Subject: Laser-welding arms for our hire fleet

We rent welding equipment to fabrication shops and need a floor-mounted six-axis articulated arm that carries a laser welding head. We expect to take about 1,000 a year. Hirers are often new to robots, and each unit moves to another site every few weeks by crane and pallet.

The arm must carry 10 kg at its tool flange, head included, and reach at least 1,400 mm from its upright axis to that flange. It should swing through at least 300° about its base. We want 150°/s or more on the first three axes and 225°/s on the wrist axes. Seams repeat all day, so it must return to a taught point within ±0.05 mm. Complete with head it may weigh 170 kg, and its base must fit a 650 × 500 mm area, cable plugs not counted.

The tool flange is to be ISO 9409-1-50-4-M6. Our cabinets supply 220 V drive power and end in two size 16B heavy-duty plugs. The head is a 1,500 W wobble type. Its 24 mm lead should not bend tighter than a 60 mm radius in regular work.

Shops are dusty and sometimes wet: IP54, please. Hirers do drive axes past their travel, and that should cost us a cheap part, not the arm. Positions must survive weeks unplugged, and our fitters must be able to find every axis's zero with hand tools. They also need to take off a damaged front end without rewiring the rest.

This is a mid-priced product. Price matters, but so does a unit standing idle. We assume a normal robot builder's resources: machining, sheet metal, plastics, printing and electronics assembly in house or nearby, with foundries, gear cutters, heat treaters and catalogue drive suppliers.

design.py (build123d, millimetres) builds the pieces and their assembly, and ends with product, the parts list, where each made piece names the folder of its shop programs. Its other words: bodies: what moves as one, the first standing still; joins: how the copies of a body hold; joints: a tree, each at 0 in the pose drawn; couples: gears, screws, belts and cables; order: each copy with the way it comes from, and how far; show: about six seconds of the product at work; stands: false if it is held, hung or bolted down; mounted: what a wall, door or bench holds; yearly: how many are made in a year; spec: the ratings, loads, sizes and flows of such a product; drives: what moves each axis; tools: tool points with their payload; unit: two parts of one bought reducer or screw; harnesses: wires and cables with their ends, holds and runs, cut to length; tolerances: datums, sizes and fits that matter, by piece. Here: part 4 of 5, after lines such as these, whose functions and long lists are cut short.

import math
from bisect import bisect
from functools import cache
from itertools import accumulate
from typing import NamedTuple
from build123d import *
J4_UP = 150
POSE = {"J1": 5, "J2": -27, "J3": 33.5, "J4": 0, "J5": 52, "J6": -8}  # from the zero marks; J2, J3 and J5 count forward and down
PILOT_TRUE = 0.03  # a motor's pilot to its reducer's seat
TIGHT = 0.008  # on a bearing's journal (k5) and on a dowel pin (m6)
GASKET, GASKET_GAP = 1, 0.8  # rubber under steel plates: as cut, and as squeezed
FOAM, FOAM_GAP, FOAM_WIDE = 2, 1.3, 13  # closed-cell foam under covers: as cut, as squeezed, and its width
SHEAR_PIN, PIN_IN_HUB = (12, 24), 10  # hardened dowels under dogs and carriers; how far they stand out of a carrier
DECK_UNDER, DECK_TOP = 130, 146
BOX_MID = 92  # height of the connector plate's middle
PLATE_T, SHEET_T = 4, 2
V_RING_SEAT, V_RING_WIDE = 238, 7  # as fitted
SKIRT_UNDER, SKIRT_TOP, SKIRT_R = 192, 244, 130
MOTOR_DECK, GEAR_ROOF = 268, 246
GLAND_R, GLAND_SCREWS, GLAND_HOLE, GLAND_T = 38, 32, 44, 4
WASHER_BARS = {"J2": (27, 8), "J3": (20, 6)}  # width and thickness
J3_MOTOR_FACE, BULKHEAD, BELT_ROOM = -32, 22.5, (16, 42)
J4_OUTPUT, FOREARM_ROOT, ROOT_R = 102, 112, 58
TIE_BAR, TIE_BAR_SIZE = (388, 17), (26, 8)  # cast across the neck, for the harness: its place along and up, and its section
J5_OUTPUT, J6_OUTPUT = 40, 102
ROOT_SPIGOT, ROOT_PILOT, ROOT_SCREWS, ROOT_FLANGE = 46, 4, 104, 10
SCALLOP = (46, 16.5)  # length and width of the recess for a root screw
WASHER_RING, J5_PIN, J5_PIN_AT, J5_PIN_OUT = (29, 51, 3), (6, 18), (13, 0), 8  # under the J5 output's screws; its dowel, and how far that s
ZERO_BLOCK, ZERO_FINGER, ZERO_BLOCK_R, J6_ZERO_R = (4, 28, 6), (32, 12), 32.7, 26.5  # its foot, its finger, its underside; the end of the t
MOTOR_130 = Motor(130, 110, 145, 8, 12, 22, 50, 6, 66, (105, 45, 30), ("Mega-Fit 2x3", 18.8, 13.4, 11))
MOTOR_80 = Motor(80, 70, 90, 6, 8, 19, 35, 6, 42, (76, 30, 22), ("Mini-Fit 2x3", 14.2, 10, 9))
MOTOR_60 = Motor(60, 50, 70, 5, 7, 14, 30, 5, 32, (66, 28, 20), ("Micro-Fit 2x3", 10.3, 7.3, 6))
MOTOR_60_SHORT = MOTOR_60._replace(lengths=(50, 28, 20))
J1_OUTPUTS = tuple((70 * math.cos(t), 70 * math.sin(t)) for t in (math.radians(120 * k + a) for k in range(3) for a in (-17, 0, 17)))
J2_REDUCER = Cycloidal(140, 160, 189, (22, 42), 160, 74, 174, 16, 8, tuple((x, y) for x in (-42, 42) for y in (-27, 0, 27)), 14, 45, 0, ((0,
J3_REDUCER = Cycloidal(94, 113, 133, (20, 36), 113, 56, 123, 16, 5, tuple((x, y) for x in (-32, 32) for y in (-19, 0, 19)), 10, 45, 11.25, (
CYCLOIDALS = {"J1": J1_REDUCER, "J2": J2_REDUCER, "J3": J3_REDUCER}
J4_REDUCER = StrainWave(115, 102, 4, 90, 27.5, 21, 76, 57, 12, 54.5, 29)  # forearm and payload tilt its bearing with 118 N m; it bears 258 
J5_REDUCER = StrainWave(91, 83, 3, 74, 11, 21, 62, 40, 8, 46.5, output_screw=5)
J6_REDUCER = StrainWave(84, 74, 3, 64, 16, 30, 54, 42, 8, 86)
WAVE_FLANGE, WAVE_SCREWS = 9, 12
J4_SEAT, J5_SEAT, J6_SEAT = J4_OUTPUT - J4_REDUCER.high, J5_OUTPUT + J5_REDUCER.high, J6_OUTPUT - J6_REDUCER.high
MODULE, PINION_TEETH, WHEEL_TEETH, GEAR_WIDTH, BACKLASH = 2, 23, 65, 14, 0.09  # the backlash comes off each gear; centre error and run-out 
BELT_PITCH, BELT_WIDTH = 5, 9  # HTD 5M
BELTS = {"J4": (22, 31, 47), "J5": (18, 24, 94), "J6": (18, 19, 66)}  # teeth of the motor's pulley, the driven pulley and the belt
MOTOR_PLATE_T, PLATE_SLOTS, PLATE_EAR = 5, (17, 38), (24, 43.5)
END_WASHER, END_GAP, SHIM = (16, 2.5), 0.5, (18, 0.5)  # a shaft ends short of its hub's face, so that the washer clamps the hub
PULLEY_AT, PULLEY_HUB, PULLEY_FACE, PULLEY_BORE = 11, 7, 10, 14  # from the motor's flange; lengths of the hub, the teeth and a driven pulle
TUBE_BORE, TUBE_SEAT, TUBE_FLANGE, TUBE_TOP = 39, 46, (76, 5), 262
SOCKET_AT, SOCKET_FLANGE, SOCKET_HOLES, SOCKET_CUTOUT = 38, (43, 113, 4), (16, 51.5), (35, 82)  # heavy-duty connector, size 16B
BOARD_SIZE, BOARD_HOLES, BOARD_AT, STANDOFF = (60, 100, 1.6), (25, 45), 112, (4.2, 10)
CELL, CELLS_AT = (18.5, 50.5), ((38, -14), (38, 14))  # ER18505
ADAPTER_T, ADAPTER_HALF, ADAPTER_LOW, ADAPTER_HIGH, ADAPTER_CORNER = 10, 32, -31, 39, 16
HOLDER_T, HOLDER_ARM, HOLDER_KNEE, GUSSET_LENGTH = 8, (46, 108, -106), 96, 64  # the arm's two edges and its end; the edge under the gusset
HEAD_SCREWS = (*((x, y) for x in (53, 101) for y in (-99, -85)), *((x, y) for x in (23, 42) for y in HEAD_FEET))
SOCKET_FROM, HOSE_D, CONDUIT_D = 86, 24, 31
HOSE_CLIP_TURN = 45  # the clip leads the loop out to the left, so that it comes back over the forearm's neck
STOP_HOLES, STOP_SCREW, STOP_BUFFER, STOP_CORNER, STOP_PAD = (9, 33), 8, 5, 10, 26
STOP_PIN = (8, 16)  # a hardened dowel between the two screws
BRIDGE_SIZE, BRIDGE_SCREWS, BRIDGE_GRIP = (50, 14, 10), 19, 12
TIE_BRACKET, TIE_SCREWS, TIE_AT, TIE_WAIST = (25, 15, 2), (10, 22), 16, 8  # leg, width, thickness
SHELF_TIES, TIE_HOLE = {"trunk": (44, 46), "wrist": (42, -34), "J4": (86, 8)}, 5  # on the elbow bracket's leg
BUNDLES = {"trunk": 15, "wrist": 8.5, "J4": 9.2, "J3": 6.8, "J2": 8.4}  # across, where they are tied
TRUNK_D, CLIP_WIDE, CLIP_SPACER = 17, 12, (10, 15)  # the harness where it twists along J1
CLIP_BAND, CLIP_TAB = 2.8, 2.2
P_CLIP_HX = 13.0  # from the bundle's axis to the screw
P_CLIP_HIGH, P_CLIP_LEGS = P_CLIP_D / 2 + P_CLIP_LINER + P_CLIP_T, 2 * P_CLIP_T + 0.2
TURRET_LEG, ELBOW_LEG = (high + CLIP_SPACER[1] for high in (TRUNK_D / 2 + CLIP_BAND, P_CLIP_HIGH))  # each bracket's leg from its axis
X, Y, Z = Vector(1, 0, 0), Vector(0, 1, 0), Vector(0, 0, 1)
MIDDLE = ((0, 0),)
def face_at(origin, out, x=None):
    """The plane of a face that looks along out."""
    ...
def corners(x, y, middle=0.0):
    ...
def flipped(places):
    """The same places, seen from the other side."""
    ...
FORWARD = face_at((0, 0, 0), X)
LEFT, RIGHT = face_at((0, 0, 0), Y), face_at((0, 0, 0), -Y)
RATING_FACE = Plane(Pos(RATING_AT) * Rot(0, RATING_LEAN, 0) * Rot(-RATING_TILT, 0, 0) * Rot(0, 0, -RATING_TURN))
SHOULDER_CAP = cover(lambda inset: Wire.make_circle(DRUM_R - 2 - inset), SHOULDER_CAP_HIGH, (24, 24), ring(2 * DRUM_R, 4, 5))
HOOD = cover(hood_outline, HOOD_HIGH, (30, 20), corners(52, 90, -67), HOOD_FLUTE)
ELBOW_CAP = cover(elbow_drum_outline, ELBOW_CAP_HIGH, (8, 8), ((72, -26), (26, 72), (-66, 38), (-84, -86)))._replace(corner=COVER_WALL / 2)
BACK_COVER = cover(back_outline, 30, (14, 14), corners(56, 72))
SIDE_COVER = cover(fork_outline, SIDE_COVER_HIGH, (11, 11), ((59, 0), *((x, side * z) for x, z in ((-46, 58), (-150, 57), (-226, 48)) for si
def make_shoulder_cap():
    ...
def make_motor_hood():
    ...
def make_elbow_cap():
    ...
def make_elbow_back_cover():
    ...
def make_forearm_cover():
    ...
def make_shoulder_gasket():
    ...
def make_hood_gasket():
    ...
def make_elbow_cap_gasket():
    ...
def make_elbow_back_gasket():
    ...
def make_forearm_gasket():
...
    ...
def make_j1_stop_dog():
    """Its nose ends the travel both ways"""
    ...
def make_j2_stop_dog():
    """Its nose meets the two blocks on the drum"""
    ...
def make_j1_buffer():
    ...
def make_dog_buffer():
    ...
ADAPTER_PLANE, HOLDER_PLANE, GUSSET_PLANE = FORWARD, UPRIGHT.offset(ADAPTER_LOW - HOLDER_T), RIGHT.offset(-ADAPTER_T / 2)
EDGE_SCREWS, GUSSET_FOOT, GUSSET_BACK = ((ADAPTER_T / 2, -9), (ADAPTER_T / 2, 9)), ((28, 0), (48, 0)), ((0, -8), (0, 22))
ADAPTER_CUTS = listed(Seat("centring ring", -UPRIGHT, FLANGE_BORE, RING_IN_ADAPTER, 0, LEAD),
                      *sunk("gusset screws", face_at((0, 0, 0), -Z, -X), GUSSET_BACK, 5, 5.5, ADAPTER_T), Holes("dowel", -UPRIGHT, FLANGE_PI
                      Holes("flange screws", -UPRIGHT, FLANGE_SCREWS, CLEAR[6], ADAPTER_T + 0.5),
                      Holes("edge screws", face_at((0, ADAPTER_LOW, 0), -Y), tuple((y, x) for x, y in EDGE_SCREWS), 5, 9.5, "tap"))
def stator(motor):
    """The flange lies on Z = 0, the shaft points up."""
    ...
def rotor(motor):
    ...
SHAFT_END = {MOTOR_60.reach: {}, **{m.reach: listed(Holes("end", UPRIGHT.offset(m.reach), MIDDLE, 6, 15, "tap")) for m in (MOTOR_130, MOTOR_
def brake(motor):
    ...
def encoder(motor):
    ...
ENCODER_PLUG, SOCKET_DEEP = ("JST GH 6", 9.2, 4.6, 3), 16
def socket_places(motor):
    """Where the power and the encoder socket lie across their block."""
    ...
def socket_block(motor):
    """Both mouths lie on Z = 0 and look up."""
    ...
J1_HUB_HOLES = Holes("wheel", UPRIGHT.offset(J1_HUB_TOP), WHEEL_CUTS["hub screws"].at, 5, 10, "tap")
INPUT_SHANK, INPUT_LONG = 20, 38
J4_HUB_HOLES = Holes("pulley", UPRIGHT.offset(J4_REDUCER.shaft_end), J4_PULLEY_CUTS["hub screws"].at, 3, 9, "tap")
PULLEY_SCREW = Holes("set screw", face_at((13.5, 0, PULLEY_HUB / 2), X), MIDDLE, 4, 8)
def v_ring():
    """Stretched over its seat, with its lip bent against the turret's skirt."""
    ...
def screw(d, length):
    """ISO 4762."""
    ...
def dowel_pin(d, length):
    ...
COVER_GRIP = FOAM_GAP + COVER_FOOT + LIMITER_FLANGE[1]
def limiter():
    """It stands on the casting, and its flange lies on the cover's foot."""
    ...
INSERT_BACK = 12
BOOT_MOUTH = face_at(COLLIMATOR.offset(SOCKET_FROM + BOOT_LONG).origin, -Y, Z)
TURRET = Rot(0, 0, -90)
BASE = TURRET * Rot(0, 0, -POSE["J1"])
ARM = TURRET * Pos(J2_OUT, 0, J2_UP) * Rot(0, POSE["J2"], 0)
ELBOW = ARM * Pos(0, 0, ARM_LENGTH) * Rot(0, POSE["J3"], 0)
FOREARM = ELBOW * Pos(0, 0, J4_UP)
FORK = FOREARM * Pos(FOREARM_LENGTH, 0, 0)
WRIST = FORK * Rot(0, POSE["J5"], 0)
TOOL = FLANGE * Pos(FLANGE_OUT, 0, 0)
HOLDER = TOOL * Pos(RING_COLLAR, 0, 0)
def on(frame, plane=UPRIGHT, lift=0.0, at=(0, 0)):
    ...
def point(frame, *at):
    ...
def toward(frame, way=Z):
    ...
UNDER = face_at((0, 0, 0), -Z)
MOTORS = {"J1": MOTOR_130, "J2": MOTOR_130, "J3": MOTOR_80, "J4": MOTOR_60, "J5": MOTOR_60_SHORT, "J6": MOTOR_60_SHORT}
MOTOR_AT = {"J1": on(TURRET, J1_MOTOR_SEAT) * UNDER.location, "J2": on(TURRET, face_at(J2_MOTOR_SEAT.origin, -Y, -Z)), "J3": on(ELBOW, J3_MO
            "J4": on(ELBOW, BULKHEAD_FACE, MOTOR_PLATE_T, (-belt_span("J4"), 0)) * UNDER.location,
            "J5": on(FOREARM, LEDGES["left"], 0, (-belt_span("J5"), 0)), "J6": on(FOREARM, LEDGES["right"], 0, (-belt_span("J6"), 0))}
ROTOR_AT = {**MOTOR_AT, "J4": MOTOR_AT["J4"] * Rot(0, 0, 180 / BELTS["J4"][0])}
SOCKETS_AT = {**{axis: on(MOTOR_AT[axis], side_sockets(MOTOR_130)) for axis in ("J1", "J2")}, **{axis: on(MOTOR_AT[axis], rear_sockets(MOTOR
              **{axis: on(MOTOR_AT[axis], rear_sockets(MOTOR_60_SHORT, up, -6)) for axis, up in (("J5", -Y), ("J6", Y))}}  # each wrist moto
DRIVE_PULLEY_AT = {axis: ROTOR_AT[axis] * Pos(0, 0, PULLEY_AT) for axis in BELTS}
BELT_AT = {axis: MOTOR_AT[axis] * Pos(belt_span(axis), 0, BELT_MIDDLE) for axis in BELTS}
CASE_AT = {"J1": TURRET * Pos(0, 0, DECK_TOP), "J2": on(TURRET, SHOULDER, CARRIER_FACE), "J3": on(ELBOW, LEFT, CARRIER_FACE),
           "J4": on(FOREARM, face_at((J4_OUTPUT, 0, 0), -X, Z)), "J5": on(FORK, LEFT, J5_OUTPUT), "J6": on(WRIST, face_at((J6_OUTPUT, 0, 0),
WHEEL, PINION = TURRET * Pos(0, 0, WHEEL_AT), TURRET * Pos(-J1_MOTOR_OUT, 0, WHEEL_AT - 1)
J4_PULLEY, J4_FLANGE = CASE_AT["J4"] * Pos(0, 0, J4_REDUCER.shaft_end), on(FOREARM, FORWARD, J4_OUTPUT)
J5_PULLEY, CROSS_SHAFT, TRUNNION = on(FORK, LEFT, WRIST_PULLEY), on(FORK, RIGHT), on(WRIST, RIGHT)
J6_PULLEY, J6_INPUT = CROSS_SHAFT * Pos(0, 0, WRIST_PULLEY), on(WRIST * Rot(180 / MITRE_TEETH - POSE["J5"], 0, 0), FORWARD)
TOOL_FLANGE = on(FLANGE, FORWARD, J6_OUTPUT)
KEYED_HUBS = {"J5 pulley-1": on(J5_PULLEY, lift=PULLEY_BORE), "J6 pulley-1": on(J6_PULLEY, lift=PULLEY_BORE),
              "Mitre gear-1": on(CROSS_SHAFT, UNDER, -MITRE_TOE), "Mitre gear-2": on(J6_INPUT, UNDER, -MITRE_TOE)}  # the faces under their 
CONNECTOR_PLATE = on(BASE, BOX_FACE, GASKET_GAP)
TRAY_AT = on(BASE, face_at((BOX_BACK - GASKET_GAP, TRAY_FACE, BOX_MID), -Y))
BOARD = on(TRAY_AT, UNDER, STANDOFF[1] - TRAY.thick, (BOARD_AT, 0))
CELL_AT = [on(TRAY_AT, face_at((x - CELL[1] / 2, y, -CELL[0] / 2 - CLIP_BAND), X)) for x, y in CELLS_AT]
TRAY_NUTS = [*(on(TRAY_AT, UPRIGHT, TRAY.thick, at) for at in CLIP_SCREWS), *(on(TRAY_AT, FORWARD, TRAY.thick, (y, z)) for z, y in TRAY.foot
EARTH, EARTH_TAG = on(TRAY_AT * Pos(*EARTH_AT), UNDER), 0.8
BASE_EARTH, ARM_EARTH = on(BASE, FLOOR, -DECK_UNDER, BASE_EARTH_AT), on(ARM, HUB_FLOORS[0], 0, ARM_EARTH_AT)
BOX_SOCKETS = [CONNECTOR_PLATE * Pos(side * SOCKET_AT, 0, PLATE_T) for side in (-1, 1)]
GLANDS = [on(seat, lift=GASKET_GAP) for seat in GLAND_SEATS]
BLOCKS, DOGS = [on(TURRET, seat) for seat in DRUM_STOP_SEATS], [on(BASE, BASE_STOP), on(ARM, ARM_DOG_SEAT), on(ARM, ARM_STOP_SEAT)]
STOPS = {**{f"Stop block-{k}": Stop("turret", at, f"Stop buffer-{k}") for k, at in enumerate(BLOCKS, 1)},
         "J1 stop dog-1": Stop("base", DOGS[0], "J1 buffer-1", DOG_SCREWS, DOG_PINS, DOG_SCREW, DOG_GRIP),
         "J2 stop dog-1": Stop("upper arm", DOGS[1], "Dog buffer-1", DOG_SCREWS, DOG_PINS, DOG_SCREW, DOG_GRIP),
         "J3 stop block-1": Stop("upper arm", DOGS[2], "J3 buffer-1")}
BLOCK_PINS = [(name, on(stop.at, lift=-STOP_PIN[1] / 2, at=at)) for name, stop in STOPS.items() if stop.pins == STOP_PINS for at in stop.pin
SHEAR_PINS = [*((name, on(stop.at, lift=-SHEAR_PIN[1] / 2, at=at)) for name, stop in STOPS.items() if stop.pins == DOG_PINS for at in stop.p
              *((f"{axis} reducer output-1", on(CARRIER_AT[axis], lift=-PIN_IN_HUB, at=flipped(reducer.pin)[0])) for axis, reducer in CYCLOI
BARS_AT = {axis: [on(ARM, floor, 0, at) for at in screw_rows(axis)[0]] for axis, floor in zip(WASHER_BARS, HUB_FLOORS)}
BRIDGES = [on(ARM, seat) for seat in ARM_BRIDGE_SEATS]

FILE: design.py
NIPPLES = [on(TURRET, NIPPLE_FACE), on(ARM, HUB_FLOORS[0], 0, *J2_REDUCER.grease), on(ARM, HUB_FLOORS[1], 0, *J3_REDUCER.grease), on(WRIST, WRIST_INLET)]
VENTS = [on(BASE, J1_OUTLET_FACE), on(TURRET, J2_OUTLET_FACE), on(ELBOW, J3_OUTLET_FACE), on(WRIST, WRIST_OUTLET)]  # each lies outside, and across the gears from its nipple
TURRET_ANGLE_AT = on(TURRET, face_at((0, TURRET_LEG, MOTOR_DECK), Y, Z))
ELBOW_ANGLE_AT = on(ELBOW, face_at((BULKHEAD, 0, J4_UP + ELBOW_LEG), Z, -X))
EARS = [(at * Pos(*angle.leg_holes[0][1][0]), angle.thick) for at, angle in ((TURRET_ANGLE_AT, TURRET_ANGLE), (ELBOW_ANGLE_AT, ELBOW_ANGLE))]
EAR_NUTS = [on(ear, lift=thick) for ear, thick in EARS]
BASE_CLIP, TURRET_CLIP, ELBOW_CLIP = on(BASE, CLIP_POST_FACE), *(on(ear, face_at((0, 0, -CLIP_SPACER[1]), -Z, Y)) for ear, _ in EARS)
HOSE_CLIP = on(ELBOW, HOSE_FACE, 0, HOSE_CLIP_SCREW[0]) * Rot(0, 0, HOSE_CLIP_TURN)
TIE_BRACKETS = {"J2": on(TURRET, DRUM_TIE_AT), "J3": on(ELBOW, TAIL_TIE_AT)}
COVERS = {"Motor hood-1": ("turret", on(TURRET, HOOD_FACE), HOOD), "Shoulder cap-1": ("turret", on(TURRET, CAP_FACE), SHOULDER_CAP),
          "Elbow cap-1": ("elbow", on(ELBOW, ELBOW_CAP_SEAT), ELBOW_CAP), "Elbow back cover-1": ("elbow", on(ELBOW, BACK_FACE), BACK_COVER),
          **{f"Forearm cover-{k}": ("forearm", on(FOREARM, face), SIDE_COVER) for k, face in enumerate(FORK_FACES.values(), 1)}}  # body, seat and shape
LIMITERS = [(name, seat * Pos(*at)) for name, (_, seat, shape) in COVERS.items() for at in shape.holes]  # with the cover that each is pressed into
SET_LONG = 6
SET_SCREWS = [on(at, face_at((key_top(MOTOR_60) + SET_LONG, 0, PULLEY_HUB / 2), X)) for at in DRIVE_PULLEY_AT.values()]


class Screws(NamedTuple):
    """Cap screws whose heads bear on one face."""
    body: str
    size: tuple
    face: Location
    at: tuple


SCREWS = {
    "J1 carrier": Screws("base", (10, 35), on(BASE, FLOOR, -DECK_UNDER), J1_OUTPUTS),
    "cable tube": Screws("base", (5, 12), on(BASE, FLOOR, TUBE_FLANGE[1] - DECK_UNDER), TUBE_SCREWS),
    "bottom plate": Screws("base", (4, 10), on(BASE, BOTTOM_FACE, GASKET_GAP + SHEET_T), BOTTOM_SCREWS),
    "connector plate": Screws("base", (5, 12), on(CONNECTOR_PLATE, lift=PLATE_T), PLATE_SCREWS),
    "earth": Screws("base", (5, 10), on(BASE_EARTH, lift=EARTH_TAG), MIDDLE),
    "arm earth": Screws("upper arm", (5, 10), on(ARM_EARTH, lift=EARTH_TAG), MIDDLE),
    **{f"{body} clip": Screws(body, (5, length), on(at, lift=tab), MIDDLE)
       for body, length, at, tab in (("base", 12, BASE_CLIP, CLIP_TAB), ("turret", 25, TURRET_CLIP, CLIP_TAB), ("elbow", 25, ELBOW_CLIP, P_CLIP_LEGS))},
    "sockets": Screws("base", (4, 8), on(CONNECTOR_PLATE, lift=PLATE_T + SOCKET_FLANGE[2]), SOCKET_SCREWS),
    "tray": Screws("base", (5, 10), on(CONNECTOR_PLATE, lift=PLATE_T), TRAY_SCREWS),
    "board": Screws("base", (3, 8), on(BOARD, lift=BOARD_SIZE[2]), corners(*BOARD_HOLES)),
    "cell clips": Screws("base", (5, 8), on(TRAY_AT, UNDER, CLIP_TAB), CLIP_SCREWS),
    "side panel": Screws("base", (5, 10), on(BASE, PANEL_FACE, GASKET_GAP + SHEET_T), PANEL_SCREWS),
    **{name: Screws(stop.body, (stop.screw, 25), on(stop.at, lift=stop.grip), stop.bolts) for name, stop in STOPS.items()},
    **{name: Screws(body, (4, 10), on(at, lift=END_WASHER[1]), MIDDLE) for (name, at), body in zip(KEYED_HUBS.items(), ("J5 input", "cross shaft", "cross shaft", "J6 input"))},
    "centre gear": Screws("J1 input", (5, 20), on(WHEEL, lift=GEAR_WIDTH), J1_HUB_HOLES.at),
    **{f"{axis} case": Screws(body, (CYCLOIDALS[axis].screw, length), on(CASE_AT[axis], UNDER, -CYCLOIDALS[axis].flange_at[0]), case_screws(CYCLOIDALS[axis]))
       for axis, body, length in (("J1", "turret", 40), ("J2", "turret", 35), ("J3", "elbow", 25))},
    **{f"{axis} motor": Screws(body, (MOTORS[axis].screw, length), on(MOTOR_AT[axis], UNDER, MOTORS[axis].flange), motor_screws(MOTORS[axis]))
       for axis, body, length in (("J1", "turret", 25), ("J2", "turret", 25), ("J3", "elbow", 20), ("J4", "elbow", 12), ("J5", "forearm", 12), ("J6", "forearm", 12))},
    **{f"{axis} input gear": Screws(f"{axis} rotor", (6, 50), on(MOTOR_AT[axis], lift=MOTORS[axis].reach + INPUT_LONG), MIDDLE) for axis in ("J2", "J3")},
    "turret bracket": Screws("turret", (5, 12), on(TURRET, DECK, TURRET_ANGLE.thick), TURRET_CUTS["bracket"].at),
    "gland 1": Screws("turret", (4, 10), on(GLANDS[0], lift=GLAND_T), GLAND_HOLES),
    "J2 carrier": Screws("upper arm", (14, 80), on(ARM, HUB_FLOORS[0], WASHER_BARS["J2"][1]), J2_REDUCER.outputs),
    "J3 carrier": Screws("upper arm", (10, 60), on(ARM, HUB_FLOORS[1], WASHER_BARS["J3"][1]), J3_REDUCER.outputs),
    **{f"bridge {k}": Screws("upper arm", (5, 20), on(at, UNDER, BRIDGE_GRIP), BRIDGE_HOLES) for k, at in enumerate(BRIDGES, 1)},
    **{f"{axis} case": Screws(body, (reducer.screw, 16), face, wave_screws(reducer)) for axis, body, reducer, face in (
        ("J4", "elbow", J4_REDUCER, on(FOREARM, FORWARD, J4_SEAT + WAVE_FLANGE)), ("J5", "forearm", J5_REDUCER, on(FORK, LEFT, J5_SEAT)))},
    "J6 case": Screws("wrist", (3, 16), on(WRIST, WRIST_NOSE, WAVE_FLANGE), tuple(at for at in wave_screws(J6_REDUCER) if at not in ZERO_BLOCK_SCREWS)),
    "J6 zero block": Screws("wrist", (3, 20), on(WRIST, WRIST_NOSE, WAVE_FLANGE + ZERO_BLOCK[0]), ZERO_BLOCK_SCREWS),
    "J4 pulley": Screws("J4 input", (3, 20), on(J4_PULLEY, lift=J4_PULLEY_LONG), J4_HUB_HOLES.at),
    "J4 plate": Screws("elbow", (5, 12), on(MOTOR_AT["J4"], UNDER), corners(*PLATE_SLOTS)),
    **{f"{axis} plate": Screws("forearm", (5, 12), on(MOTOR_AT[axis], lift=MOTOR_PLATE_T), corners(*PLATE_SLOTS)) for axis in ("J5", "J6")},
    "elbow bracket": Screws("elbow", (5, 12), on(ELBOW, BULKHEAD_FACE, ELBOW_ANGLE.thick), ELBOW_CUTS["bracket"].at),
    "gland 2": Screws("elbow", (4, 10), on(GLANDS[1], lift=GLAND_T), GLAND_HOLES),
    "hose clip": Screws("elbow", (6, 10), on(HOSE_CLIP, lift=CLIP_TAB), MIDDLE),
    "J4 output": Screws("forearm", (4, 10), on(J4_FLANGE, lift=J4_GRIP), wave_outputs(J4_REDUCER)),
    "forearm": Screws("forearm", (6, 20), on(FOREARM, FORWARD, FOREARM_ROOT + ROOT_FLANGE), ROOT_HOLES),
    **{name: Screws(body, (4, 12), on(seat, lift=COVER_GRIP), shape.holes) for name, (body, seat, shape) in COVERS.items()},
    "J2 tie bracket": Screws("turret", (4, 10), on(TURRET, tie_seat(DRUM_TIE_AT), TIE_ANGLE.thick), TIE_HOLES),
    "J3 tie bracket": Screws("elbow", (4, 10), on(ELBOW, tie_seat(TAIL_TIE_AT), TIE_ANGLE.thick), TIE_HOLES),
    "J5 output": Screws("wrist", (J5_REDUCER.output_screw, 20), on(TRUNNION, lift=WASHER_RING[2] + WRIST_WEB - J5_OUTPUT), wave_outputs(J5_REDUCER)),
    "trunnion": Screws("wrist", (4, 30), on(TRUNNION, lift=TRUNNION_OUT), WRIST_CUTS["trunnion"].at),
    "J6 output": Screws("flange", (4, 16), on(TOOL_FLANGE, lift=FLANGE_GRIP), wave_outputs(J6_REDUCER)),
    "gusset": Screws("flange", (5, 12), on(on(HOLDER, ADAPTER_PLANE), ADAPTER_CUTS["gusset screws"].plane), GUSSET_BACK),
    "holder": Screws("flange", (5, 16), on(HOLDER, HOLDER_PLANE) * UNDER.location, flipped(EDGE_SCREWS + GUSSET_FOOT)),
    "laser head": Screws("flange", (5, 16), on(HOLDER, HOLDER_PLANE, HOLDER_T), HEAD_SCREWS),
    "tool": Screws("flange", (6, 25), on(HOLDER, ADAPTER_PLANE, ADAPTER_T), FLANGE_SCREWS),
}


def screws(*size):
    """All cap screws of one size, in their places."""
    return [row.face * Pos(*at) * screw(*size) for row in SCREWS.values() if row.size == size for at in row.at]


def screws_of(name):
    """The names of one row's screws."""
    rows, row = list(SCREWS), SCREWS[name]
    before = sum(len(SCREWS[other].at) for other in rows[:rows.index(name)] if SCREWS[other].size == row.size)
    return [f"Screw M{row.size[0]}x{row.size[1]}-{before + k + 1}" for k in range(len(row.at))]


def each(places, piece):
    return [place * piece for place in places]


# ---------------------------------------------------------------- pieces, bodies and the order of assembly

RED, BLACK, STEEL, DARK = "#b81c3c paint", "black paint", "steel", "blackened steel"
MADE = (
    ("cast iron", BLACK, ("Base",)),
    ("aluminium A356", RED, ("Turret", "Upper arm", "Elbow housing", "Forearm", "Wrist housing")),  # they leave the foundry heat-treated to T6 (yield 200 MPa), which has no step of its own
    ("ABS", "black plastic", ("Motor hood", "Shoulder cap", "Elbow cap", "Elbow back cover", "Forearm cover")),
    ("foam", "black rubber", ("Hood gasket", "Shoulder gasket", "Elbow cap gasket", "Elbow back gasket", "Forearm gasket")),  # closed-cell CR sponge
    ("rubber NBR", "black rubber", ("Plate gasket", "Panel gasket", "Bottom gasket", "Gland gasket", "Stop buffer", "Dog buffer", "J1 buffer", "J3 buffer")),
    ("steel DC01", BLACK, ("Side panel", "Bottom plate")),
    ("mild steel S235", BLACK, ("Connector plate", "Gland plate")),
    ("mild steel S235", "zinc steel", ("Motor plate", "Battery tray", "Turret bracket", "Elbow bracket", "Tie bracket", "End washer", "J6 zero block")),
    ("structural steel S355", BLACK, ("Stop block", "J1 stop dog", "J3 stop block")),
    ("structural steel S355", RED, ("J2 stop dog",)),
    ("alloy steel 42CrMo4", STEEL, ("Centre gear", "Pinion", "Cross shaft")),
    ("steel C45", DARK, ("Cable tube", "J4 flange", "Trunnion", "Spacer", "Bearing spacer", "Tool flange", "Centring ring", "J2 washer bar", "J3 washer bar", "J5 washer ring")),
    ("aluminium 6061-T6", "aluminium", ("J4 pulley", "Tie bridge", "Adapter plate", "Holder plate", "Gusset", "Rating plate")),
    ("acetal (POM)", "white plastic", ("Cable sleeve",)),
    ("FR4", "green plastic", ("Encoder board",)),
)
MOTOR_NAMES = {MOTOR_130: "Motor 1500 W", MOTOR_80: "Motor 750 W", MOTOR_60: "Motor 400 W", MOTOR_60_SHORT: "Motor 200 W"}
HEAD_PARTS = ("Laser head", "Laser head fibre socket", "Laser head wobble drive", "Laser head terminal")
MOTOR_PARTS = ("stator", "rotor", "brake", "encoder", "sockets")


def bought(name, material, finish, grams, *threads, **more):
    return {"bought": name, "material": material, "finish": finish, "grams": grams, **({"threads": list(threads)} if threads else {}), **more}


def thread(d, pitch, low, high, male=True):
    return {"male": male, "d": d, "pitch": pitch, "from": [0, 0, high], "to": [0, 0, low]}


def tapped(holes):
    return [{"male": False, "d": holes.d, "pitch": holes.pitch, "from": point(holes.plane.location, *at, 0), "to": point(holes.plane.location, *at, -holes.depth)} for at in holes.at]


def motor_pieces(motor, torque, rpm, amps, holding, grams):
    name = f"AC servo {MOTOR_NAMES[motor].lower()[:-1]}W, {motor.frame} mm frame, 220 V {amps} A, {torque} N m at {rpm[0]} rpm, {rpm[1]} rpm at most, with oil seal, 24 V brake {holding} N m and 17-bit absolute encoder"
    looks = (("aluminium", BLACK), (STEEL, STEEL), (STEEL, BLACK), ("PA6", "black plastic"), ("PA6", "grey plastic"))
    ends = [t for holes in SHAFT_END[motor.reach].values() for t in tapped(holes)]
    return {f"{MOTOR_NAMES[motor]} {part}": bought(name, *look, mass, *ends * (part == "rotor")) for part, look, mass in zip(MOTOR_PARTS, looks, grams)}


def reducer_pieces(axis, name, finish, grams, output_holes, *input_threads):
    return {f"{axis} reducer case": bought(name, STEEL, finish, grams[0]), f"{axis} reducer output": bought(name, STEEL, finish, grams[1], *tapped(output_holes)),
            f"{axis} reducer input": bought(name, STEEL, STEEL, grams[2], *input_threads)}


def pulley_piece(teeth, bore, grams):
    kind, threads = ("set screw", tapped(PULLEY_SCREW)) if bore == MOTOR_60.shaft else ("counterbore", [])
    return bought(f"timing pulley HTD 5M, {teeth} teeth, {BELT_WIDTH} mm belt, bore {bore}, keyway, {kind}, one flange", "aluminium 6061", "aluminium", grams, *threads)


def screw_piece(size):
    """Those of the reducers and stops are class 12.9, in zinc flake (ISO 10683): plating would embrittle them. Thread lock would crack the ABS covers, so theirs have a nylon patch."""
    strong = size[0] >= STOP_SCREW or any(row.size == size and name.endswith(("case", "output")) for name, row in SCREWS.items())
    name = "ISO4762 M{}x{}".format(*size) + " 12.9 zinc flake" * strong + (" with nylon locking patch" if size == SCREWS["Motor hood-1"].size else " with thread lock")
    return {"bought": name, "finish": DARK if size in (SCREWS["tool"].size, SCREWS["holder"].size) else "zinc steel"}


def copies(name, *numbers):
    return [f"{name}-{k}" for k in numbers]


def first(*names):
    return [f"{name}-1" for name in names]


def motor(axis, *parts):
    """The copies of one motor's parts."""
    number = [a for a in MOTORS if MOTORS[a] == MOTORS[axis]].index(axis) + 1
    return [f"{MOTOR_NAMES[MOTORS[axis]]} {part}-{number}" for part in parts or MOTOR_PARTS]


def housing(*axes):
    return [copy for axis in axes for copy in motor(axis) if "rotor" not in copy]


def pins_of(*names):
    return [f"{pin}-{k}" for pin, places in (("Shear pin", SHEAR_PINS), ("Stop pin", BLOCK_PINS)) for k, (name, _) in enumerate(places, 1) if name in names]


def limiters_of(*names):
    return [f"Limiter-{k}" for k, (name, _) in enumerate(LIMITERS, 1) if name in names]


def stops_on(body):
    return [copy for name, stop in STOPS.items() if stop.body == body for copy in (name, stop.buffer, *pins_of(name))]


def keyed(hub):
    k = list(KEYED_HUBS).index(hub) + 1
    return [f"Key-{k}", hub, f"End washer-{k}"]


def gland(k):
    return [f"{name}-{k}" for name in ("Gland gasket", "Gland plate", "Lock nut", "Conduit fitting")]


BODIES = {
    "base": first("Base"),
    "turret": [*first("Turret", "J1 reducer case", "J1 case O-ring", "J1 motor O-ring", "J1 shaft seal", "J2 reducer case", "J2 case O-ring", "J2 shaft seal", "Turret bracket", "Clip spacer", "Grease nipple",
                      "Motor hood", "Hood gasket", "Shoulder cap", "Shoulder gasket"), "Vent plug-2", "Trunk clip-2", "Clinch nut-5", *housing("J1", "J2"), *stops_on("turret"), *gland(1),
               "Tie bracket-1", *limiters_of("Motor hood-1", "Shoulder cap-1")],
    "upper arm": [*first("Upper arm", "J2 reducer output", "J2 output O-ring", "J3 reducer output", "J3 output O-ring"), *pins_of("J2 reducer output-1", "J3 reducer output-1"), *stops_on("upper arm"),
                  *copies("J2 washer bar", 1, 2), *copies("J3 washer bar", 1, 2), *copies("Tie bridge", 1, 2), *copies("Grease nipple", 2, 3)],
    "elbow": [*first("Elbow housing", "J3 reducer case", "J3 case O-ring", "J3 shaft seal", "J4 reducer case", "Motor plate", "J4 belt", "Elbow bracket", "Branch clip", "Branch clip liner", "Elbow cap", "Elbow cap gasket",
                     "Elbow back cover", "Elbow back gasket", "Hose clip"), "Vent plug-3", "Clip spacer-2", "Clinch nut-6", *housing("J3", "J4"), *gland(2),
              "Tie bracket-2", "Rating plate-1", *limiters_of("Elbow cap-1", "Elbow back cover-1")],
    "forearm": [*first("Forearm", "J4 reducer output", "J4 flange", "Cable sleeve", "J5 reducer case", "J5 belt", "J6 belt", "Wrist bearing outer ring"), *housing("J5", "J6"),
                *copies("Motor plate", 2, 3), *copies("Forearm cover", 1, 2), *copies("Forearm gasket", 1, 2), *limiters_of(*copies("Forearm cover", 1, 2))],
    "wrist": [*first("Wrist housing", "J5 reducer output", "J5 output O-ring", "Trunnion", "Trunnion O-ring", "Wrist bearing inner ring", "J6 reducer case", "J6 case O-ring"),
              *first("J5 washer ring", "J5 dowel", "J6 shaft seal", "J6 zero block"), *copies("Shaft bearing outer ring", 1, 2), "Grease nipple-4", "Vent plug-4"],
    "flange": [*first("Tool flange", "J6 reducer output", "Dowel pin", "Centring ring", "Adapter plate", "Holder plate", "Gusset", *HEAD_PARTS)],
    "J1 input": first("J1 reducer input", "Centre gear"),
    "J4 input": first("J4 reducer input", "J4 pulley"),
    "J5 input": ["J5 reducer input-1", *keyed("J5 pulley-1")],
    "J6 input": ["J6 reducer input-1", "Shim-2", *keyed("Mitre gear-2")],
    "cross shaft": [*first("Cross shaft", "Shim", "Spacer", "Bearing spacer"), *keyed("Mitre gear-1"), *keyed("J6 pulley-1"), *copies("Shaft bearing inner ring", 1, 2)],
    "J1 rotor": [*motor("J1", "rotor"), "Pinion-1", "Set screw M5-1"],
    "J2 rotor": [*motor("J2", "rotor"), "J2 reducer input-1"],
    "J3 rotor": [*motor("J3", "rotor"), "J3 reducer input-1"],
    "J4 rotor": [*motor("J4", "rotor"), "J4 motor pulley-1", "Set screw M4-1"],
    "J5 rotor": [*motor("J5", "rotor"), "Wrist motor pulley-1", "Set screw M4-2"],
    "J6 rotor": [*motor("J6", "rotor"), "Wrist motor pulley-2", "Set screw M4-3"],
}
LINKS = list(BODIES)[:7]
AXIS_AT = {"J1": CASE_AT["J1"], "J2": CASE_AT["J2"], "J3": CASE_AT["J3"], "J4": J4_FLANGE, "J5": on(FORK, LEFT), "J6": TOOL_FLANGE}
TORQUES = {"J1": (490, 1225), "J2": (575, 1500), "J3": (205, 480), "J4": (39, 98), "J5": (25, 56), "J6": (16, 34)}  # rated and peak, N m: the least of motor, drive and reducer


def hinge(name, carrier, moves, at, **more):
    return {"name": name, "type": "hinge", "on": carrier, "moves": moves, "at": point(at), "axis": toward(at), **more}


def in_line(flange, reducer, seat, servo):
    """An input gear rides on its motor alone, so the motor's pilot is held true to the reducer's seat."""
    face, bore = point(flange.location, reducer.spigot / 2 + 2, 0, 0), point(flange.location, reducer.spigot / 2, 0, -10)
    return {"general": "ISO 2768-mK", "datums": [face, bore],
            "features": [{"at": bore, "size": "H7"}, {"at": point(seat.location, servo.pilot / 2, 0, -2), "size": "H7", "position": PILOT_TRUE}]}


def go(seconds, *angles, **more):
    return {"move": dict(zip(POSE, angles)), "seconds": seconds, **more}


def put(frame, way, travel, *names):
    return {"put": list(names), "from": toward(frame, way), "travel": travel}


def tighten(*rows, travel=15):
    return [put(SCREWS[row].face, Z, SCREWS[row].size[1] + travel, *screws_of(row)) for row in rows]


def laid_in(name, at):
    """A root screw is laid into its scallop from the side, and turned by a long bit that lies along the neck."""
    return {"put": [name], "path": [toward(J4_FLANGE, Z * SCALLOP[0] / 2), toward(J4_FLANGE, Vector(*at))]}


def group(name, start, *steps):
    return {"group": name, "steps": [{"put": start}, *steps]}


def stretched(name):
    return {"put": [name], "in_place": "wound"}


def reducer(axis):
    return first(f"{axis} reducer case", f"{axis} reducer output", f"{axis} reducer input")


def fit_stop(name):
    at, label = STOPS[name].at, f"stop {list(STOPS).index(name) + 1}"
    return [group(label, [name], put(at, Z, 25, STOPS[name].buffer), put(at, -Z, 20, *pins_of(name))), put(at, Z, 30, f"@{label}"), *tighten(name)]


def fit_hub(axis):
    return [put(ARM, -Y, 80, *copies(f"{axis} washer bar", 1, 2)), *tighten(f"{axis} carrier")]


def fit_key(hub):
    return put(KEYED_HUBS[hub], X, 10, keyed(hub)[0])


def fit_keyed(hub):
    return [*(put(KEYED_HUBS[hub], Z, 30, name) for name in keyed(hub)[1:]), *tighten(hub)]


def fit_clip(body, at, *steps):
    return [*(put(at, Z, 25, *names) for names in steps), *tighten(f"{body} clip")]


def fit_gland(k):
    at, (seal, sheet, lock, *fitting) = GLANDS[k - 1], gland(k)
    return [group(f"gland {k}", [sheet], put(at, Z, 20, *fitting), put(at, -Z, 20, lock)), put(at, Z, 20, seal), put(at, Z, 20, f"@gland {k}"), *tighten(f"gland {k}")]


def fit_grease(k):
    return [put(NIPPLES[k - 1], Z, 20, f"Grease nipple-{k}"), put(VENTS[k - 1], Z, 20, f"Vent plug-{k}")]

def fit_cycloidal(axis, *more):
    at = CASE_AT[axis]
    return [group(f"{axis} reducer", reducer(axis)[:3 if more else 2], stretched(f"{axis} case O-ring-1"), put(at, -Z, 20, f"{axis} output O-ring-1", *pins_of(reducer(axis)[1])), *more),
            put(at, -Z, 90, f"@{axis} reducer"), *tighten(f"{axis} case")]


def fit_geared_motor(axis):
    at = MOTOR_AT[axis]
    return [put(at, -Z, 140, f"{axis} shaft seal-1"), group(f"{axis} motor", motor(axis), put(at, Z, 60, f"{axis} reducer input-1"), *tighten(f"{axis} input gear")),
            put(at, -Z, 220, f"@{axis} motor"), *tighten(f"{axis} motor")]


def fit_belt_motor(axis, way):
    """The motor goes in at the slack end of its slots."""
    at, k, (_, wheel, grub) = ROTOR_AT[axis], list(BELTS).index(axis) + 1, BODIES[f"{axis} rotor"]
    return [group(f"{axis} motor", motor(axis), put(at, Z, 40, f"Motor plate-{k}"), *tighten(f"{axis} motor"), put(at, Z, 30, wheel), put(at, X, 15, grub)), put(at, way, 170, f"@{axis} motor")]


def fit_wrist_belt(axis):
    hub = f"{axis} pulley-1"
    return [fit_key(hub), put(BELT_AT[axis], Z, 30, f"{axis} belt-1"), *fit_keyed(hub), *tighten(f"{axis} plate")]


def fit_cover(name, seal, travel):
    face, label = COVERS[name][1], f"cover {list(COVERS).index(name) + 1}"
    return [group(label, [name], put(face, Z, travel, *limiters_of(name))), put(face, Z, travel, seal), put(face, Z, travel, f"@{label}"), *tighten(name, travel=travel)]


ORDER = [  # on a stand that leaves the base open from below; greasing, belt tension and zeroing have no step
    {"put": ["Base-1"]}, put(BASE, Z, 20, "V-ring-1"), *fit_stop("J1 stop dog-1"),
    group("turret", ["Turret-1"], put(TURRET, -Z, 70, "J1 shaft seal-1"), *fit_cycloidal("J1", put(TURRET, Z, 20, "Centre gear-1"), *tighten("centre gear"))),
    put(TURRET, Z, 60, "@turret"), *tighten("J1 carrier"), *fit_grease(1),
    group("cable tube", ["Cable tube-1"], stretched("Tube O-ring-1")), put(BASE, -Z, 270, "@cable tube"), *tighten("cable tube"),
    group("turret bracket", ["Turret bracket-1"], put(EAR_NUTS[0], Z, 10, "Clinch nut-5")), put(TURRET, Z, 130, "@turret bracket"), *tighten("turret bracket"),
    group("J1 motor", motor("J1"), put(TURRET, -Z, 60, "J1 motor O-ring-1"), put(TURRET, -Z, 40, "Pinion-1"), put(TURRET, X, 15, "Set screw M5-1")), put(TURRET, Z, 180, "@J1 motor"), *tighten("J1 motor"),
    *fit_cycloidal("J2"), *fit_geared_motor("J2"), put(TURRET, Y, 90, "Tie bracket-1"), *tighten("J2 tie bracket"), *fit_stop("Stop block-1"), *fit_stop("Stop block-2"), *fit_gland(1),
    group("upper arm", ["Upper arm-1"],
          {"put": ["Tie bridge-1"], "path": [toward(ARM, Y * 16), toward(ARM, Z * -60), toward(ARM, Y * -60)]}, *tighten("bridge 1"),
          {"put": ["Tie bridge-2"], "path": [toward(ARM, Y * 16), toward(ARM, Z * 62), toward(ARM, Y * -60)]}, *tighten("bridge 2"), *fit_stop("J2 stop dog-1"), *fit_stop("J3 stop block-1")),
    put(ARM, -Y, 40, "@upper arm"), *fit_hub("J2"), *fit_grease(2),
    group("elbow", ["Elbow housing-1"], *fit_cycloidal("J3"), *fit_geared_motor("J3"), put(ELBOW, Y, 70, "Tie bracket-2"), *tighten("J3 tie bracket"),
          group("J4 reducer", reducer("J4"), put(J4_PULLEY, Z, 20, "J4 pulley-1"), *tighten("J4 pulley")), put(ELBOW, X, 80, "@J4 reducer"), *tighten("J4 case"),
          put(ELBOW, X, 20, "J4 flange-1"), *tighten("J4 output"), put(ELBOW, X, 95, "Cable sleeve-1"),
          put(ELBOW, -X, 170, "J4 belt-1"), *fit_belt_motor("J4", -Z), *tighten("J4 plate"), *fit_gland(2)),
    put(ARM, Y, 40, "@elbow"), *fit_hub("J3"), *fit_grease(3),
    group("forearm", ["Forearm-1"],
          put(WRIST, X, 120, "Wrist housing-1"), group("J5 reducer", reducer("J5"), put(FORK, -Y, 15, "J5 output O-ring-1", "J5 dowel-1")), put(FORK, Y, 60, "@J5 reducer"),
          put(FORK, -Y, 120, "J5 washer ring-1"), *tighten("J5 case", "J5 output"),
          group("trunnion", ["Trunnion-1"], put(TRUNNION, -Z, 40, "Wrist bearing outer ring-1", "Wrist bearing inner ring-1"), stretched("Trunnion O-ring-1"),
                put(TRUNNION, -Z, 20, "Shaft bearing outer ring-1", "Shaft bearing inner ring-1"), put(TRUNNION, -Z, 70, "Cross shaft-1"), put(TRUNNION, Z, 50, "Bearing spacer-1"),
                put(TRUNNION, Z, 35, "Shaft bearing outer ring-2", "Shaft bearing inner ring-2"), put(TRUNNION, -Z, 40, "J6 shaft seal-1"), put(TRUNNION, -Z, 30, "Shim-1"), fit_key("Mitre gear-1"), *fit_keyed("Mitre gear-1")),
          put(TRUNNION, Z, 70, "@trunnion"), *tighten("trunnion"),
          group("J6 reducer", reducer("J6"), stretched("J6 case O-ring-1"), put(J6_INPUT, -Z, 30, "Shim-2"), fit_key("Mitre gear-2"), *fit_keyed("Mitre gear-2")),
          put(WRIST, X, 70, "@J6 reducer"), *tighten("J6 case"), put(WRIST, X, 20, "Tool flange-1"), *tighten("J6 output"),
          put(WRIST, X, 40, "J6 zero block-1"), *tighten("J6 zero block"), *fit_grease(4)),
    put(FOREARM, X, 30, "@forearm"), *map(laid_in, screws_of("forearm"), ROOT_HOLES),
    *fit_clip("base", BASE_CLIP, ["Trunk clip-1"]), *fit_clip("turret", TURRET_CLIP, ["Clip spacer-1"], ["Trunk clip-2"]),
    group("elbow bracket", ["Elbow bracket-1"], put(EAR_NUTS[1], Z, 10, "Clinch nut-6"), *fit_clip("elbow", ELBOW_CLIP, ["Clip spacer-2"], first("Branch clip", "Branch clip liner"))),  # clipped to the harness outside the housing
    put(ELBOW, -X, 120, "@elbow bracket"), *tighten("elbow bracket", "earth", "arm earth"),
    group("connector plate", ["Battery tray-1"], *(put(at, Z, 10, f"Clinch nut-{k}") for k, at in enumerate(TRAY_NUTS, 1)), put(TRAY_AT, Z, 20, *copies("Standoff", 1, 2, 3, 4), "Earth stud-1"),
          put(BOARD, Z, 20, "Encoder board-1"), *tighten("board"), put(BOARD, Z, 20, *copies("Cell clip", 1, 2)), put(TRAY_AT, -X, 70, *copies("Backup cell", 1, 2)), *tighten("cell clips"),
          put(CONNECTOR_PLATE, Z, 20, "Connector plate-1"), *tighten("tray"),
          *(put(CONNECTOR_PLATE, Z, 30, *first(f"{kind} socket", f"{kind} socket gasket")) for kind in ("Power", "Encoder")), *tighten("sockets")),
    put(CONNECTOR_PLATE, Z, 20, "Plate gasket-1"), put(CONNECTOR_PLATE, Z, 240, "@connector plate"), *tighten("connector plate"), put(BOARD, Z, 110, "Earth nut-1"),
    *fit_belt_motor("J5", Z), *fit_belt_motor("J6", Z), *fit_wrist_belt("J5"), put(TRUNNION, Z, 35, "Spacer-1"), *fit_wrist_belt("J6"),
    put(BASE, -Z, 20, "Bottom gasket-1"), put(BASE, -Z, 20, "Bottom plate-1"), *tighten("bottom plate"),
    put(BASE, Y, 20, "Panel gasket-1"), put(BASE, Y, 20, "Side panel-1"), *tighten("side panel"),
    *fit_cover("Motor hood-1", "Hood gasket-1", 120), *fit_cover("Shoulder cap-1", "Shoulder gasket-1", 90),
    *fit_cover("Elbow cap-1", "Elbow cap gasket-1", 50), *fit_cover("Elbow back cover-1", "Elbow back gasket-1", 50),
    *fit_cover("Forearm cover-1", "Forearm gasket-1", 40), *fit_cover("Forearm cover-2", "Forearm gasket-2", 40), put(on(ELBOW, RATING_FACE), Z, 10, "Rating plate-1"),
    group("welding head", ["Adapter plate-1"], put(TOOL, X, 20, "Gusset-1"), *tighten("gusset"), put(TOOL, -X, 20, "Dowel pin-1"), put(TOOL, -X, 25, "Centring ring-1"), put(TOOL, -Z, 20, "Holder plate-1"), *tighten("holder"),
          put(TOOL, -Z, 20, *first(*HEAD_PARTS)), *tighten("laser head")),
    put(TOOL, X, 20, "@welding head"), *tighten("tool"), put(HOSE_CLIP, Z, 20, "Hose clip-1"), *tighten("hose clip"),
]


# ---------------------------------------------------------------- wiring
# The drives, the mains fuses, the contactor and the stop button are in the controller's cabinet; its two cables plug into the base.
# 220 V three-phase from each axis's drive, power socket pins 1 to 18. Rated and peak: J1 and J2 7.5 and 20 A on 40 A contacts,
# J3 4.2 and 10 A, J4 2.6 and 4 A on 16 A contacts, J5 and J6 1.6 and 3 A on 10 A contacts.
# 24 V from each drive's brake output, power socket pins 19 to 30: J1 and J2 0.9 A, the others 0.4 A.
# Earth from the socket's leading PE contact to a welded splice, and from there to each motor, the connector plate, the base and the upper arm.
# 5 V, 0.9 A, from the drives, and each encoder's RS-485 pair: encoder socket, board J7, and a screened cable from each of J1 to J6.
# Each screen goes from the encoder's case through pin 6 to the board, which joins it to the earthed tray and to the encoder socket.
# 3.6 V from two cells, at board J8 and J9, each behind a fuse and a diode, keeps the encoders' turn counts.
# Along J1 and J4 the fine-stranded wires and cables lie loose and greased, and each twists by itself, about 400 degrees a metre.
# One conduit runs unbroken from the turret's fitting to the elbow's; the upper arm's earth wire leaves it through a glued shrink boot
# J5 and J6 have a harness of their own, which stays in the forearm. Its two plugs in the elbow pass the J4 belt and the cable sleeve.

POWER_WIRES = {MOTOR_130: (16, 7.5, 16, 0.9), MOTOR_80: (20, 4.2, 24, 0.4), MOTOR_60: (22, 2.6, 24, 0.4), MOTOR_60_SHORT: (22, 1.6, 24, 0.4)}  # AWG and amps of the phases, and of the brake
CONDUIT, FLEX = "conduit 23", "PTFE flex 600 V"
WRIST_AXES, PAIRS = ("J5", "J6"), {"power": ("Nano-Fit 2x6", (22, 0, 9)), "encoder": ("DF11 2x6", (42, 0, 8.5))}  # housing, and place over the shelf


def end(copy, by, at, **more):
    return {"on": copy, "by": by, "at": point(at), "out": toward(at), "row": toward(at, X), **more}


def hold(frame, at, along, **by):
    return {**by, "at": point(frame, *at), "along": toward(frame, along)}


def clipped(clip, at, d, **more):
    return hold(at, (-clip_reach(d), 0, d / 2 + CLIP_BAND), Y, by=clip, **more)


def lead(frame, *points):
    return [point(frame, *at) for at in points]


def braided(*via):
    return {"via": list(via), "cover": "braid"}


def plugged(start, axis, lengths, *points):
    """The runs to a motor's two plugs."""
    return [[start, length, *points, f"{axis} {kind}"] for kind, length in zip(("power", "encoder"), lengths)]


def motor_ends(*axes, **more):
    return {f"{axis} {kind}": end(*motor(axis, "sockets"), plug[0], SOCKETS_AT[axis] * Pos(x, 0, 0), **more)
            for axis in axes for kind, plug, x in zip(("power", "encoder"), (MOTORS[axis].plug, ENCODER_PLUG), socket_places(MOTORS[axis]))}


def pair_ends(other, way):
    """One half of each plug pair on the elbow's shelf."""
    return {f"{kind} pair": end("Elbow bracket-1", plug, on(ELBOW_ANGLE_AT, face_at(at, way, X)), mates=f"{other}.{kind} pair", after="@elbow bracket") for kind, (plug, at) in PAIRS.items()}


def arm_pin(axis, kind, pin):
    """The end and the pin at which the arm's harness hands on a motor's wire."""
    return (f"{kind} pair", 6 * WRIST_AXES.index(axis) + pin) if axis in WRIST_AXES else (f"{axis} {kind}", pin)


def power_wires(axis):
    """For each pin of a motor's power plug: net, source, wire and current."""
    k, (size, amps, brake_size, brake_amps) = list(MOTORS).index(axis), POWER_WIRES[MOTORS[axis]]
    for pin, (phase, colour) in enumerate(zip("UVW", ("red", "white", "black")), 1):
        yield f"{axis}_{phase}", f"supply.{3 * k + pin}", f"AWG{size} {colour} {FLEX}", amps
    yield "PE", "splice.1", f"AWG{size} green-yellow {FLEX}"
    for pin, pole, colour in ((5, "P", "orange"), (6, "N", "blue")):
        yield f"{axis}_BRAKE_{pole}", f"supply.{14 + 2 * k + pin}", f"AWG{brake_size} {colour} {FLEX}", brake_amps


def arm_wires(axis):
    return [[net, source, "{}.{}".format(*arm_pin(axis, "power", pin)), *rest] for pin, (net, source, *rest) in enumerate(power_wires(axis), 1)]


def wrist_wires(axis):
    return [[net, "{}.{}".format(*arm_pin(axis, "power", pin)), f"{axis} power.{pin}", *rest] for pin, (net, _, *rest) in enumerate(power_wires(axis), 1)]


def encoder_cable(axis, start, finish):
    """start and finish: an end, and how many of its pins come before this cable's."""
    cores = (("+5V", "red", 0.15), ("GND", "black", 0.15), (f"{axis}_A", "blue", 0.02), (f"{axis}_B", "white", 0.02), ("VBAT", "orange", 0.001), ("SCREEN", "screen", 0))
    return {"kind": "5x0.14 screened robot cable, A and B twisted", "d": 4.2, "from": start[0], "to": finish[0],
            "cores": [[net, str(start[1] + pin), str(finish[1] + pin), *rest] for pin, (net, *rest) in enumerate(cores, 1)]}


def shelf_tie(name, along):
    return hold(ELBOW_ANGLE_AT, (*SHELF_TIES[name], ELBOW_ANGLE.thick + BUNDLES[name] / 2), along, tie="Elbow bracket-1", after="@elbow bracket")


SIGNALS = [*[("+5V", "red", 0.45)] * 2, *((f"{axis}_{line}", colour, 0.02) for axis in MOTORS for line, colour in (("A", "blue"), ("B", "white"))),
           *[("GND", "black", 0.45)] * 2, *[("SCREEN", "grey", 0)] * 2]
INSERTS = [on(at, UNDER, INSERT_BACK) for at in BOX_SOCKETS]
HARNESSES = [
    {"name": "Arm", "after": screws_of("forearm")[-1],  # the power socket is wired outside the box, on a service loop
     "ends": {"supply": end("Connector plate-1", "heavy-duty 34", INSERTS[0], drawn="Power socket-1", amps=10, keyed="male insert"),
              "splice": {"by": "splice", "at": point(BASE, -262, -38, 96), "along": toward(BASE, X)},
              "earth": end("Earth stud-1", "ring M4", on(EARTH, face_at((0, 0, 0), -X, Z)), after="@connector plate"),
              "base earth": end("Base-1", "ring M5", on(BASE_EARTH, face_at((0, 0, 0), Y, Z))), "arm earth": end("Upper arm-1", "ring M5", on(ARM_EARTH, face_at((0, 0, 0), Y, Z))),
              **{f"{axis} board": {"board": "Encoder board-1", "ref": axis, "after": "@connector plate", "keyed": "numbered sleeve, and the length of its branch"} for axis in MOTORS},
              **motor_ends("J1", "J2", "J3", "J4"), **pair_ends("Wrist", Y)},
     "holds": {"base": clipped("Trunk clip-1", BASE_CLIP, TRUNK_D, after="Trunk clip-1"), "turret": clipped("Trunk clip-2", TURRET_CLIP, TRUNK_D, after="Trunk clip-2"),
               "shelf": shelf_tie("trunk", Y), "shelf end": shelf_tie("J4", X),
               **{name: hold(at, (TIE_AT, 0, -BUNDLES[axis] / 2), X, tie=f"Tie bracket-{k}") for k, (name, (axis, at)) in enumerate(zip(("drum", "tail"), TIE_BRACKETS.items()), 1)},
               **{f"gland {k}": hold(at, (0, 0, GLAND_T + 12), Z, by=f"Conduit fitting-{k}") for k, at in enumerate(GLANDS, 1)},
               **{f"bridge {k}": hold(at, (0, 0, BRIDGE_SIZE[2] + CONDUIT_D / 2), Y, tie=f"Tie bridge-{k}") for k, at in enumerate(BRIDGES, 1)}},
     "runs": [["supply", 53, "splice"],
              braided("splice", 320, *lead(BASE, (-235, -42, 130), (-190, -55, 140), (-170, -62, 105), (-205, -55, 65), (-190, -20, 42), (-150, -2, 40)), "base"),
              ["splice", 140, *lead(BASE, (-255, -22, 140), (-280, 3, 160)), "earth"],
              *([f"{axis} board", length, *lead(BASE, (-170, 66, 120 - 12 * k), (-150, 15, 50)), "base"] for k, (axis, length) in enumerate(zip(MOTORS, (195, 185, 175, 195, 180, 180)))),
              ["base", 175, *lead(BASE, (-78, -32, 56), (-58, -58, 100)), "base earth"],
              ["base", 495, *lead(BASE, (-30, 0, 58), (0, 0, DECK_UNDER), (0, 0, TUBE_TOP)), "turret"],
              *plugged("turret", "J1", (130, 150), *lead(TURRET, (-4, 18, 478), (-30, 44, 462))),
              braided("turret", 470, *lead(TURRET, (0, 28, 480), (0, 58, 440), (8, 58, 380), (40, 34, 335), (100, 12, 355), (150, 30, 384)), "drum"),
              *plugged("drum", "J2", (95, 100)),
              braided("turret", 290, *lead(TURRET, (0, -28, 480), (0, -58, 440), (0, -46, 350), (0, -80, 320)), "gland 1"),
              {"via": ["gland 1", 435, *lead(TURRET, (5, -190, 325), (50, -250, 370), (105, -258, 450), (122, -222, 525)), "bridge 1", 405, *lead(ARM, (-28, -198, 330)),
                       "bridge 2", 430, *lead(ELBOW, (8, -208, -52), (-35, -245, 15), (-50, -235, 100), (-35, -175, 158)), "gland 2"], "cover": CONDUIT},
              {"via": ["bridge 1", 120, "arm earth"], "cover": "shrink"},
              braided("gland 2", 58, "shelf"), ["shelf", 50, "power pair"], ["shelf", 42, "encoder pair"], ["shelf", 65, "shelf end"],
              *plugged("shelf end", "J4", (90, 90), *lead(ELBOW, (-94, -10, 156))),
              braided("shelf end", 190, *lead(ELBOW, (-92, 0, 164), (-96, 36, 126), (-84, 44, 76)), "tail"),
              *plugged("tail", "J3", (95, 95))],
     "wires": [*(wire for axis in MOTORS for wire in arm_wires(axis)),
               *(["PE", "splice.1", to, "AWG14 green-yellow"] for to in ("supply.PE", "earth.1", "base earth.1")), ["PE", "splice.1", "arm earth.1", f"AWG18 green-yellow {FLEX}"]],
     "cables": [encoder_cable(axis, (f"{axis} board", 0), arm_pin(axis, "encoder", 0)) for axis in MOTORS]},
    {"name": "Wrist", "after": screws_of("forearm")[-1],
     "ends": {**pair_ends("Arm", -Y), **motor_ends(*WRIST_AXES, after="@J6 motor")},
     "holds": {"shelf": shelf_tie("wrist", Y), "elbow": hold(ELBOW_CLIP, (-P_CLIP_HX, 0, P_CLIP_HIGH), Y, by="Branch clip liner-1", after="@elbow bracket"),
               "bar": hold(FOREARM, (TIE_BAR[0], 0, TIE_BAR[1] + (TIE_BAR_SIZE[1] + BUNDLES["wrist"]) / 2), X, tie="Forearm-1")},
     "runs": [["power pair", 37, "shelf"], ["encoder pair", 30, "shelf"],
              ["shelf", 155, *lead(ELBOW, (-30, 57, 168), (-66, 42, 154), (-68, 10, 150)), "elbow"],
              ["elbow", 455, *lead(FOREARM, (40, 0, 0), (125, 0, 0), (250, 0, -6), (350, 0, 26)), "bar"],
              *plugged("bar", "J5", (110, 115), *lead(FOREARM, (428, -16, 37), (450, -38, 28))),
              *plugged("bar", "J6", (170, 170), *lead(FOREARM, (440, 6, 38), (490, 25, 38), (515, 42, 22)))],
     "wires": [wire for axis in WRIST_AXES for wire in wrist_wires(axis)],
     "cables": [encoder_cable(axis, arm_pin(axis, "encoder", 0), (f"{axis} encoder", 0)) for axis in WRIST_AXES]},
    {"name": "Encoder link", "after": "Encoder socket-1",
     "ends": {"socket": end("Connector plate-1", "heavy-duty 40", INSERTS[1], drawn="Encoder socket-1", fitted_in_place=True, amps=10, keyed="female insert"),
              "board": {"board": "Encoder board-1", "ref": "J7"}},
     "runs": [{"via": ["socket", 110, *lead(BASE, (-255, 54, BOX_MID)), "board"], "cover": "twisted"}],
     "wires": [[net, f"socket.{pin}", f"board.{pin}", f"AWG26 {colour}", amps] for pin, (net, colour, amps) in enumerate(SIGNALS, 1)]},
    *({"name": f"Cell {k}", "after": f"Backup cell-{k}",
       "ends": {"cell": end(f"Backup cell-{k}", "lead", on(at, lift=CELL[1]), pitch=3), "board": {"board": "Encoder board-1", "ref": f"J{7 + k}", "keyed": "either cell suits either socket"}},
       "runs": [{"via": ["cell", 50, "board"], "cover": "twisted"}],
       "wires": [[f"CELL{k}", "cell.1", "board.1", "AWG24 red", 0.001], ["GND", "cell.2", "board.2", "AWG24 black", 0.001]]} for k, at in enumerate(CELL_AT, 1)),
    # The laser lead comes with the head: the fibre, a hose with passages for water in, water out and shield gas, and the wobble drive's cable, in one smooth sleeve.
    # Its loop is long enough for the whole travel of J4, J5 and J6. Near their ends it bends and twists more than it bears for long: welds are taught away from there.
    # Its other end hangs to the floor behind the arm and goes on to the laser's cabinet
    {"name": "Laser lead",
     "ends": {"head": end("Laser head fibre socket-1", "lead", on(HOLDER, BOOT_MOUTH)),
              "laser": {"by": "open", "at": point(TURRET, -560, 330, 180), "out": toward(TURRET, X.rotate(Axis.Z, 30))}},
     "holds": {"clip": clipped("Hose clip-1", HOSE_CLIP, HOSE_D)},
     "runs": [{"via": ["laser", 2150, *lead(TURRET, (-450, 420, 70), (-270, 410, 50), (-175, 340, 70), (-145, 250, 150), (-165, 170, 270), (-185, 120, 450), (-210, 30, 600), (-220, -40, 810)),
                       *lead(ELBOW, (-165, -55, 30), (-160, -40, 130), (-125, -45, 215), (-40, -50, 255)), "clip", 1480,
                       *lead(ELBOW, (210, 65, 270), (280, 80, 270), (360, 25, 245), (390, -50, 215), (375, -135, 185), (385, -235, 140), (410, -315, 95), (450, -370, 55),
                             (505, -400, 25), (580, -405, 15), (650, -375, -5), (680, -300, -35), (685, -200, -55)), "head"], "cover": "sleeve"}],
     "cables": [{"kind": "armoured fibre", "d": 6, "from": "laser", "to": "head"}, {"kind": "PU hose with three passages", "d": 14, "from": "laser", "to": "head"},
                {"kind": "screened robot cable", "d": 10, "from": "laser", "to": "head", "amps": 1}]},
]


if __name__ == "__main__":
    assembly = Compound(children=[
        BASE * make_base(),  # Base-1
        TURRET * make_turret(),  # Turret-1
        ARM * make_upper_arm(),  # Upper arm-1
        ELBOW * make_elbow_housing(),  # Elbow housing-1
        FOREARM * make_forearm(),  # Forearm-1
        WRIST * make_wrist_housing(),  # Wrist housing-1
        on(TURRET, HOOD_FACE, FOAM_GAP) * make_motor_hood(),  # Motor hood-1
        on(TURRET, HOOD_FACE) * make_hood_gasket(),  # Hood gasket-1
        on(TURRET, CAP_FACE, FOAM_GAP) * make_shoulder_cap(),  # Shoulder cap-1
        on(TURRET, CAP_FACE) * make_shoulder_gasket(),  # Shoulder gasket-1
        on(ELBOW, ELBOW_CAP_SEAT, FOAM_GAP) * make_elbow_cap(),  # Elbow cap-1
        on(ELBOW, ELBOW_CAP_SEAT) * make_elbow_cap_gasket(),  # Elbow cap gasket-1
        on(ELBOW, BACK_FACE, FOAM_GAP) * make_elbow_back_cover(),  # Elbow back cover-1
        on(ELBOW, BACK_FACE) * make_elbow_back_gasket(),  # Elbow back gasket-1
        *each([on(FOREARM, face, FOAM_GAP) for face in FORK_FACES.values()], make_forearm_cover()),  # Forearm cover
        *each([on(FOREARM, face) for face in FORK_FACES.values()], make_forearm_gasket()),  # Forearm gasket
        *each([at for _, at in LIMITERS], limiter()),  # Limiter
        on(ELBOW, RATING_FACE) * make_rating_plate(),  # Rating plate-1
        *each(BLOCKS, make_stop_block()),  # Stop block
        *each([on(at, lift=1) for at in BLOCKS], make_stop_buffer()),  # Stop buffer
        DOGS[0] * make_j1_stop_dog(),  # J1 stop dog-1
        DOGS[1] * make_j2_stop_dog(),  # J2 stop dog-1
        DOGS[2] * make_j3_stop_block(),  # J3 stop block-1
        on(DOGS[0], lift=1) * make_j1_buffer(),  # J1 buffer-1
        on(DOGS[1], lift=1) * make_dog_buffer(),  # Dog buffer-1
        on(DOGS[2], lift=1) * make_j3_buffer(),  # J3 buffer-1
        *each([at for _, at in SHEAR_PINS], dowel_pin(SHEAR_PIN[0] + TIGHT, SHEAR_PIN[1])),  # Shear pin
        *each([at for _, at in BLOCK_PINS], dowel_pin(STOP_PIN[0] + TIGHT, STOP_PIN[1])),  # Stop pin
        *each(BARS_AT["J2"], make_j2_washer_bar()),  # J2 washer bar
        *each(BARS_AT["J3"], make_j3_washer_bar()),  # J3 washer bar
        BASE * Pos(0, 0, SKIRT_UNDER - V_RING_WIDE) * v_ring(),  # V-ring-1

        *each([MOTOR_AT["J1"], MOTOR_AT["J2"]], stator(MOTOR_130)),  # Motor 1500 W stator
        *each([ROTOR_AT["J1"], ROTOR_AT["J2"]], rotor(MOTOR_130)),  # Motor 1500 W rotor
        *each([MOTOR_AT["J1"], MOTOR_AT["J2"]], brake(MOTOR_130)),  # Motor 1500 W brake
        *each([MOTOR_AT["J1"], MOTOR_AT["J2"]], encoder(MOTOR_130)),  # Motor 1500 W encoder
        *each([SOCKETS_AT["J1"], SOCKETS_AT["J2"]], socket_block(MOTOR_130)),  # Motor 1500 W sockets
        MOTOR_AT["J3"] * stator(MOTOR_80),  # Motor 750 W stator-1
        ROTOR_AT["J3"] * rotor(MOTOR_80),  # Motor 750 W rotor-1
        MOTOR_AT["J3"] * brake(MOTOR_80),  # Motor 750 W brake-1
        MOTOR_AT["J3"] * encoder(MOTOR_80),  # Motor 750 W encoder-1
        SOCKETS_AT["J3"] * socket_block(MOTOR_80),  # Motor 750 W sockets-1
        MOTOR_AT["J4"] * stator(MOTOR_60),  # Motor 400 W stator-1
        ROTOR_AT["J4"] * rotor(MOTOR_60),  # Motor 400 W rotor-1
        MOTOR_AT["J4"] * brake(MOTOR_60),  # Motor 400 W brake-1
        MOTOR_AT["J4"] * encoder(MOTOR_60),  # Motor 400 W encoder-1
        SOCKETS_AT["J4"] * socket_block(MOTOR_60),  # Motor 400 W sockets-1
        *each([MOTOR_AT["J5"], MOTOR_AT["J6"]], stator(MOTOR_60_SHORT)),  # Motor 200 W stator
        *each([ROTOR_AT["J5"], ROTOR_AT["J6"]], rotor(MOTOR_60_SHORT)),  # Motor 200 W rotor
        *each([MOTOR_AT["J5"], MOTOR_AT["J6"]], brake(MOTOR_60_SHORT)),  # Motor 200 W brake
